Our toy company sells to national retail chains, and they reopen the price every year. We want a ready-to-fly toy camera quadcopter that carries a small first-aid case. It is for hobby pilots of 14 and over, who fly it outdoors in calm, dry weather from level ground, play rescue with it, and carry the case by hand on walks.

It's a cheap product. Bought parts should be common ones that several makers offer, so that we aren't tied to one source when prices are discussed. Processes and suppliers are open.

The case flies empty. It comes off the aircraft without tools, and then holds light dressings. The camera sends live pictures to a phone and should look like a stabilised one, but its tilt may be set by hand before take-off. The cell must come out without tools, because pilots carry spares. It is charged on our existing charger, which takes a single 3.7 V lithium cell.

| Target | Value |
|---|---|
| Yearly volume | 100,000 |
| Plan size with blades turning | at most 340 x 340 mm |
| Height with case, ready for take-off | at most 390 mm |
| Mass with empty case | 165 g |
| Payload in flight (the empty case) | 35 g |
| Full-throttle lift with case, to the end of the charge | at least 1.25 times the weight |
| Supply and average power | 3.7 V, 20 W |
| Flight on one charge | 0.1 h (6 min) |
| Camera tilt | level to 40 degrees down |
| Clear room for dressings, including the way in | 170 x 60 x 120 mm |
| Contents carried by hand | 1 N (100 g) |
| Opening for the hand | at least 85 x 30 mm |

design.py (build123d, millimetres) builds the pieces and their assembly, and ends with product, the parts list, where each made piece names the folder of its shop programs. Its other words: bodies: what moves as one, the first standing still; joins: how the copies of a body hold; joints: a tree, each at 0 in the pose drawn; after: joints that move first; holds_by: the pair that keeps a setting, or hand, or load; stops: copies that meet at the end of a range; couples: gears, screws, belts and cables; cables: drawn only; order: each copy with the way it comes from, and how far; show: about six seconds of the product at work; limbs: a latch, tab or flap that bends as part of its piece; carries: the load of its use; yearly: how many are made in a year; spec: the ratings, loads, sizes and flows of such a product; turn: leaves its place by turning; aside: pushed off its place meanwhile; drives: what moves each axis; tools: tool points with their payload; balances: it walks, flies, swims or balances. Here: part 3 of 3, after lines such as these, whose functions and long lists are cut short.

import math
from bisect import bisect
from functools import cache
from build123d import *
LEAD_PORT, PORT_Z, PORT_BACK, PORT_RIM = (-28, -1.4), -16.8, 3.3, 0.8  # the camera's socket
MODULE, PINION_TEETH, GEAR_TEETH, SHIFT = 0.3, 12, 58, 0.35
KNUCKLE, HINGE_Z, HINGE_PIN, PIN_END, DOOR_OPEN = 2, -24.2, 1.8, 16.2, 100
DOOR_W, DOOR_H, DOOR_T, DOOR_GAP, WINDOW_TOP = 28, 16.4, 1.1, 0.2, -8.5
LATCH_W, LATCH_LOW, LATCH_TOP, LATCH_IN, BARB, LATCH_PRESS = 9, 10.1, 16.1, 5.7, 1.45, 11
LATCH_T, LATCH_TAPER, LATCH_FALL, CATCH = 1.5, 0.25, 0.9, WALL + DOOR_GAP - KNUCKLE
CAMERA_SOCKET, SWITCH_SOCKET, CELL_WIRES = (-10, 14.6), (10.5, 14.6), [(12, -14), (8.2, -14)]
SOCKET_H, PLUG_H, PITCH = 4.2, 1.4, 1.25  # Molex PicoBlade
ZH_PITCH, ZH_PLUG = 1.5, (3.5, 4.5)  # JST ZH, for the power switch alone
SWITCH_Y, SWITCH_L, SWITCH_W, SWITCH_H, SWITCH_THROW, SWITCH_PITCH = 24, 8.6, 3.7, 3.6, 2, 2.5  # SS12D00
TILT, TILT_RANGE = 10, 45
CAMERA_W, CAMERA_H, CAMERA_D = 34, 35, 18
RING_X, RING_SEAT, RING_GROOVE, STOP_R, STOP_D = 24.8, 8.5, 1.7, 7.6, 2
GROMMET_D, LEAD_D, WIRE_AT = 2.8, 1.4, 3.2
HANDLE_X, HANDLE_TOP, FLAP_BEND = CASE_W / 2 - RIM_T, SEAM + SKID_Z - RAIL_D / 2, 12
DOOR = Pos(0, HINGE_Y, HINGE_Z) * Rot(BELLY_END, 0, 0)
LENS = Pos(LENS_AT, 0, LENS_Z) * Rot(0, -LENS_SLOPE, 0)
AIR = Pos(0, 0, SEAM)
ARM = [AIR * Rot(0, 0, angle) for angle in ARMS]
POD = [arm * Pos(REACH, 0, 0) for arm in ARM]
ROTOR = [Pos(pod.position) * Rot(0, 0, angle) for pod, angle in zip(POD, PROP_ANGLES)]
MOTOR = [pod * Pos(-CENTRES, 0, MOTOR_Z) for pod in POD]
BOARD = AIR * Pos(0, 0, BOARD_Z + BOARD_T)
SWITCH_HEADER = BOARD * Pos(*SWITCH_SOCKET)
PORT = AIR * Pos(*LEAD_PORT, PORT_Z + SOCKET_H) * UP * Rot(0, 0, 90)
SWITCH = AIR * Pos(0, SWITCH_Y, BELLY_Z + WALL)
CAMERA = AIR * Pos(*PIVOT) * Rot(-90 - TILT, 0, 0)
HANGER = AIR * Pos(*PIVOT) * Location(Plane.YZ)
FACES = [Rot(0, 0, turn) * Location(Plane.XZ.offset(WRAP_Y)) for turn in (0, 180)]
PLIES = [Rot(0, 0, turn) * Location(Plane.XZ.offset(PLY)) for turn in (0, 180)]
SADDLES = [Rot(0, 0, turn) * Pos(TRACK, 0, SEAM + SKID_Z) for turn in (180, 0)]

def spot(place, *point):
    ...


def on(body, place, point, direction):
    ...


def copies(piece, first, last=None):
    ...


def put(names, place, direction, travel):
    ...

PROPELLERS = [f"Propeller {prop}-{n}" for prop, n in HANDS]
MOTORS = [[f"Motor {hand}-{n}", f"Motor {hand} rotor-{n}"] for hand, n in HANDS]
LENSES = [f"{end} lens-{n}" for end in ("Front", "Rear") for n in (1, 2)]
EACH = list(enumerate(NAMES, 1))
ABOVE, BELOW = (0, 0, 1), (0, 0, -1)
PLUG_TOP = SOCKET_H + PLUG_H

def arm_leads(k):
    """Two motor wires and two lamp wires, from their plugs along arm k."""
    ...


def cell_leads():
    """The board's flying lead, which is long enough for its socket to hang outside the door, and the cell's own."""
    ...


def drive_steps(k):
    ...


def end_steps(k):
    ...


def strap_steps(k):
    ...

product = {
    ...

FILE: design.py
    "joints": [
        *({"name": f"{name} rotor", "type": "hinge", "on": "frame", "moves": f"{name} rotor", "at": spot(POD[k - 1], 0, 0, 0), "axis": [0, 0, 1]} for k, name in EACH),
        *({"name": f"{name} motor", "type": "hinge", "on": "frame", "moves": f"{name} motor", "at": spot(MOTOR[k - 1], 0, 0, 0), "axis": [0, 0, 1]} for k, name in EACH),
        {"name": "camera tilt", "type": "hinge", "on": "frame", "moves": "camera", "at": spot(HANGER, 0, 0, RING_X), "axis": [-1, 0, 0], "range": [-TILT, TILT_RANGE - TILT], "holds_by": ["Friction ring-1", "Camera front-1"]},
        {"name": "door", "type": "hinge", "on": "frame", "moves": "door", "at": spot(AIR * DOOR, 0, 0, 0), "axis": [1, 0, 0], "range": [0, DOOR_OPEN], "after": {"latch": LATCH_PRESS}, "holds_by": ["Battery door-1", "Lower shell-1"]},
        {"name": "switch", "type": "slide", "on": "frame", "moves": "slider", "at": spot(SWITCH, 0, 0, 1.4), "axis": [1, 0, 0], "range": [-SWITCH_THROW, 0], "holds_by": ["Switch slider-1", "Power switch-1"]},
    ],
    "limbs": [{"name": "latch", "of": "Battery door-1", "box": [[-LATCH_W / 2 - 0.3, -4, LATCH_TOP - LATCH_FALL - DOOR_T - 0.3], [LATCH_W / 2 + 0.3, LATCH_IN, LATCH_TOP + 2]], "at": spot(AIR * DOOR, 0, LATCH_IN, LATCH_TOP - (LATCH_FALL + DOOR_T) / 2), "axis": [1, 0, 0], "range": [0, LATCH_PRESS]}],
    "stops": [
        *({"joint": "camera tilt", "at": at, "between": [half, "Hanger-1"]} for at, half in ((-TILT, "Camera front-1"), (TILT_RANGE - TILT, "Camera back-1"))),
        {"joint": "door", "at": 0, "between": ["Battery door-1", "Battery tray-1"]},
        {"joint": "door", "at": DOOR_OPEN, "between": ["Battery door-1", "Lower shell-1"]},
        *({"joint": "switch", "at": at, "between": ["Switch slider-1", "Power switch-1"]} for at in (-SWITCH_THROW, 0)),
    ],
    "couples": [{"follows": f"{name} motor", "drive": f"{name} rotor", "ratio": -GEAR_TEETH / PINION_TEETH, "between": [f"Pinion-{k}", f"Main gear-{k}"]} for k, name in EACH],
    # A motor (0.28 ohm) gives 2.43 mN m at 3.4 V, 3.7 A and 32,500 rpm, and 3.5 mN m at its current limit of 5.3 A; the gears pass on 82%
    "drives": [{"joint": f"{name} rotor", "by": MOTORS[k - 1], "rated": 0.0096, "peak": 0.014, "speed": 40300, "brake": False} for k, name in EACH],
    "tools": [{"on": "Landing gear-1", "at": [0, 0, HANDLE_TOP], "payload_kg": 0.035}],
    "carries": [{"on": ["Case wrap-1"], "newtons": 1}],  # 100 g of dressings, when the case is unclipped and carried by hand
    "balances": True,
    # Rails: VBAT, 3.7 V from the cell through the flying lead (BT3.0, 18 AWG) and J1: 7 A in hover with the case, 15 A at full throttle,
    # and 21 A at most, for a moment, with all four motors at their limit. VSW, 3.7 V and 0.2 A behind the power switch (J10, JST ZH).
    # +3V0, 3 V and 40 mA from VSW through U5, for controller U1, radio U2, inertial sensor U3 and barometer U4.
    # Motors, 2.3 A each in hover and 3.7 A at full throttle: VBAT and Q1 to Q4 with flyback diodes, through J2 to J5 (BT2.0, 9 A) and two thin-walled wires of 24 AWG along each arm.
    # U1 reads each motor's shunt (R16 to R19) through an amplifier (U6 to U9, 0.5 V an ampere). It starts the motors softly,
    # shortens the pulses to limit each to 5.3 A, and stops all four when one stays at that limit for 0.5 s.
    # It keeps the lean in flight to 25 degrees, and stops all four when U3 shows 45.
    # The gates are fed from +3V0 and pulled down, so the power switch stops all drives.
    # Lamps, 25 mA each: VBAT and Q5, through J6 to J9 and two wires of 30 AWG. Camera, 0.16 A: VSW, ground and trigger through J11 and the port in the belly.
    "cables": [
        *(lead for k in range(4) for lead in arm_leads(k)),
        *cell_leads(),
        *({"d": 0.6, "finish": "yellow plastic", "through": [on("frame", SWITCH_HEADER, (v * ZH_PITCH / 2, 0, ZH_PLUG[1] + PLUG_H), ABOVE), on("frame", AIR, (8 + v * 0.6, 19.5, 3.5), (-0.4, 1, 0)), on("frame", AIR, (4.8 + v * 0.6, SWITCH_Y + 0.5, -4), (-0.1, 0, -1)), on("frame", AIR, (4.2 + v * 0.6, SWITCH_Y, -11.5), (-0.15, 0, -1)), on("frame", SWITCH, ((1 + v) * SWITCH_PITCH / 2, 0, SWITCH_H + 2.5), (-0.2, 0, -1))]} for v in (-1, 1)),
        {"d": LEAD_D, "finish": "#8a2a30 plastic", "through": [on("frame", BOARD, (*CAMERA_SOCKET, PLUG_TOP), ABOVE), on("frame", AIR, (-17, 8.5, 7.5), (-1, -0.9, 0)), on("frame", PORT, (0, 0, -PORT_BACK - 3), ABOVE), on("frame", PORT, (0, 0, -PORT_BACK), ABOVE)]},
        {"d": LEAD_D, "finish": "#8a2a30 plastic", "through": [on("frame", PORT, (0, 0, PLUG_TOP), ABOVE), on("frame", AIR, (LEAD_PORT[0] - 2, LEAD_PORT[1], -32), BELOW), on("frame", AIR, (LEAD_PORT[0] + 0.5, LEAD_PORT[1], -54.5), (0.08, 0, -1)), on("camera", CAMERA, (-CAMERA_W / 2 - 0.8, 0, 0), (1, 0, 0)), on("camera", CAMERA, (-13.5, 0, 0), (1, 0, 0))]},
        {"d": 0.6, "finish": "grey plastic", "through": [on("camera", CAMERA, (-13.5, WIRE_AT, 0), (-1, 0, 0)), on("camera", CAMERA, (-CAMERA_W / 2 - 1, WIRE_AT, 0), (-1, 0, 0)), on("camera", CAMERA, (-32, -2.5, -1), (-1, -0.6, 0)), on("camera", CAMERA, (-38, -9, -2), (0, -1, 0)), on("camera", CAMERA, (-26, -20, -3), (1, -1, 0))]},
    ],
    "order": [
        {"put": ["Lower shell-1"]},
        {"put": ["Battery door-1"], "turn": {"at": spot(AIR * DOOR, 0, 0, 0), "axis": [1, 0, 0], "angle": 74}, "path": [[0, 0, 6.4], [0, 11.7, 0], [0, 0, 30]]},
        put(["Power switch-1", "Switch slider-1"], AIR, ABOVE, 35),
        put("Camera port-1", AIR, ABOVE, 20),
        {"group": "tray", "steps": [{"put": ["Battery tray-1"]}, put("Cell pad-1", AIR, BELOW, 15)]},
        put("@tray", AIR, ABOVE, 30),
        {"group": "board", "steps": [{"put": ["Flight board-1"]}, put([*copies("Motor socket", 4), *copies("Socket", 4), "Switch socket-1", "Camera socket-1", "Barometer frame-1", "Wire aerial-1"], AIR, ABOVE, 8), put("Barometer pad-1", AIR, ABOVE, 8)]},
        put("@board", AIR, ABOVE, 20),
        put(copies("Board screw", 4), AIR, ABOVE, 15),
        *(put(name, ARM[k - 1] * LENS, ABOVE, 20) for k, _ in EACH for name in (LENSES[k - 1], f"Lamp board-{k}")),
        *({"group": f"drive {k}", "steps": drive_steps(k)} for k, _ in EACH),
        *(put(f"@drive {k}", AIR, ABOVE, 20) for k, _ in EACH),
        put([*copies("Motor plug", 4), *copies("Plug", 4), "Switch plug-1", "Camera plug-1"], AIR, ABOVE, 8),
        put("Upper shell-1", AIR, ABOVE, 25),
        put(copies("Shell screw", 18), AIR, BELOW, 20),
        *({"group": f"shaft {k}", "steps": [{"put": [f"Rotor shaft-{k}"]}, put(f"Main gear-{k}", AIR, BELOW, 6)]} for k, _ in EACH),
        *(put(f"@shaft {k}", AIR, BELOW, 40) for k, _ in EACH),
        put(copies("Gear cover", 4), AIR, BELOW, 12),
        put(copies("Nose screw", 4), AIR, BELOW, 16),
        put(copies("Spacer", 4), AIR, ABOVE, 20),
        *({"group": f"propeller {k}", "steps": [{"put": [PROPELLERS[k - 1]]}, put(f"Spinner-{k}", AIR, ABOVE, 5)]} for k, _ in EACH),
        *(put(f"@propeller {k}", AIR, ABOVE, 15) for k, _ in EACH),
        *(put(f"Propeller screw-{k}", ROTOR[k - 1], (0, 1, 0), 10) for k, _ in EACH),
        {"group": "cell", "steps": [{"put": ["Battery-1"]}, put("Battery plug-1", AIR, ABOVE, 15), put("Battery socket-1", AIR, (1, 0, 0), 15)]},
        {**put("@cell", AIR, (0, -1, 0), 60), "aside": {"Battery door-1": [0, -10, -20]}},  # through the open door
        # The dampers are buttoned into both plates on the bench, where both sides of each eye are free
        {"group": "mount", "steps": [{"put": ["Gimbal plate-1"]}, put(copies("Damper", 4), AIR, ABOVE, 10), put("Mount plate-1", AIR, ABOVE, 10)]},

        {"group": "camera", "steps": [
            {"put": ["Hanger-1"]},
            *(put(name, HANGER, BELOW, 10) for name in ("Friction ring-1", "Pivot washer-1", "Short screw-5")),
            put("Camera front-1", CAMERA, ABOVE, 20),
            put(["Camera module-1", "Grommet-1"], CAMERA, BELOW, 20),
            put("Camera back-1", CAMERA, BELOW, 20),
            put([*copies("Camera screw", 5), "Aerial-1"], CAMERA, BELOW, 16),
            put("@mount", AIR, ABOVE, 10),
        ]},
        put("@camera", AIR, BELOW, 20),
        put(copies("Short screw", 4), AIR, BELOW, 55),
        put("Camera plug-2", AIR, BELOW, 6),
        put(copies("Landing gear", 2), AIR, BELOW, 15),
        *(put(f"Saddle-{k}", SADDLES[k - 1], (1, 0, 0), 10) for k in (1, 2)),
        {"group": "lid", "steps": [
            {"put": ["Case flap-1"]},
            put(copies("Handle foot", 2), AIR, BELOW, 35),
            put("Handle core-1", AIR, (0, 1, 0), 10),
            put("Case flap-2", AIR, (0, 1, 0), 60),
            *(put([f"Handle rim-{k}", f"Slot rim-{k}"], PLIES[k - 1], ABOVE, 10) for k in (1, 2)),
            put(copies("Stud cap", 4), AIR, ABOVE, 10),
            put(copies("Stud socket", 4), AIR, BELOW, 10),
        ]},
        {"group": "case", "steps": [
            {"put": ["Case wrap-1"]},
            put(copies("Case rib", 2), AIR, ABOVE, 10),
            *(step for k in (1, 2) for step in end_steps(k)),
            *(put(f"Face rim-{k}", FACES[k - 1], ABOVE, 10) for k in (1, 2)),
            put("@lid", AIR, ABOVE, 10),
            *(step for k in (1, 2) for step in strap_steps(k)),
        ]},
        put("@case", AIR, BELOW, 25),
    ],
    "show": [
        {"light": True, "seconds": 0.5},
        {"move": {"camera tilt": TILT_RANGE - TILT, **{f"{name} rotor": 720 * (-1) ** (k + 1) for k, name in EACH}}, "seconds": 2},
        {"move": {"camera tilt": -TILT, **{f"{name} rotor": 2880 * (-1) ** (k + 1) for k, name in EACH}}, "seconds": 2, "steady": True},
        {"move": {"camera tilt": 0, **{f"{name} rotor": 3600 * (-1) ** (k + 1) for k, name in EACH}}, "seconds": 1.5},
    ],
    "spec": {"grams": 165, "volts": 3.7, "watts": 20, "run_hours": 0.1},
}
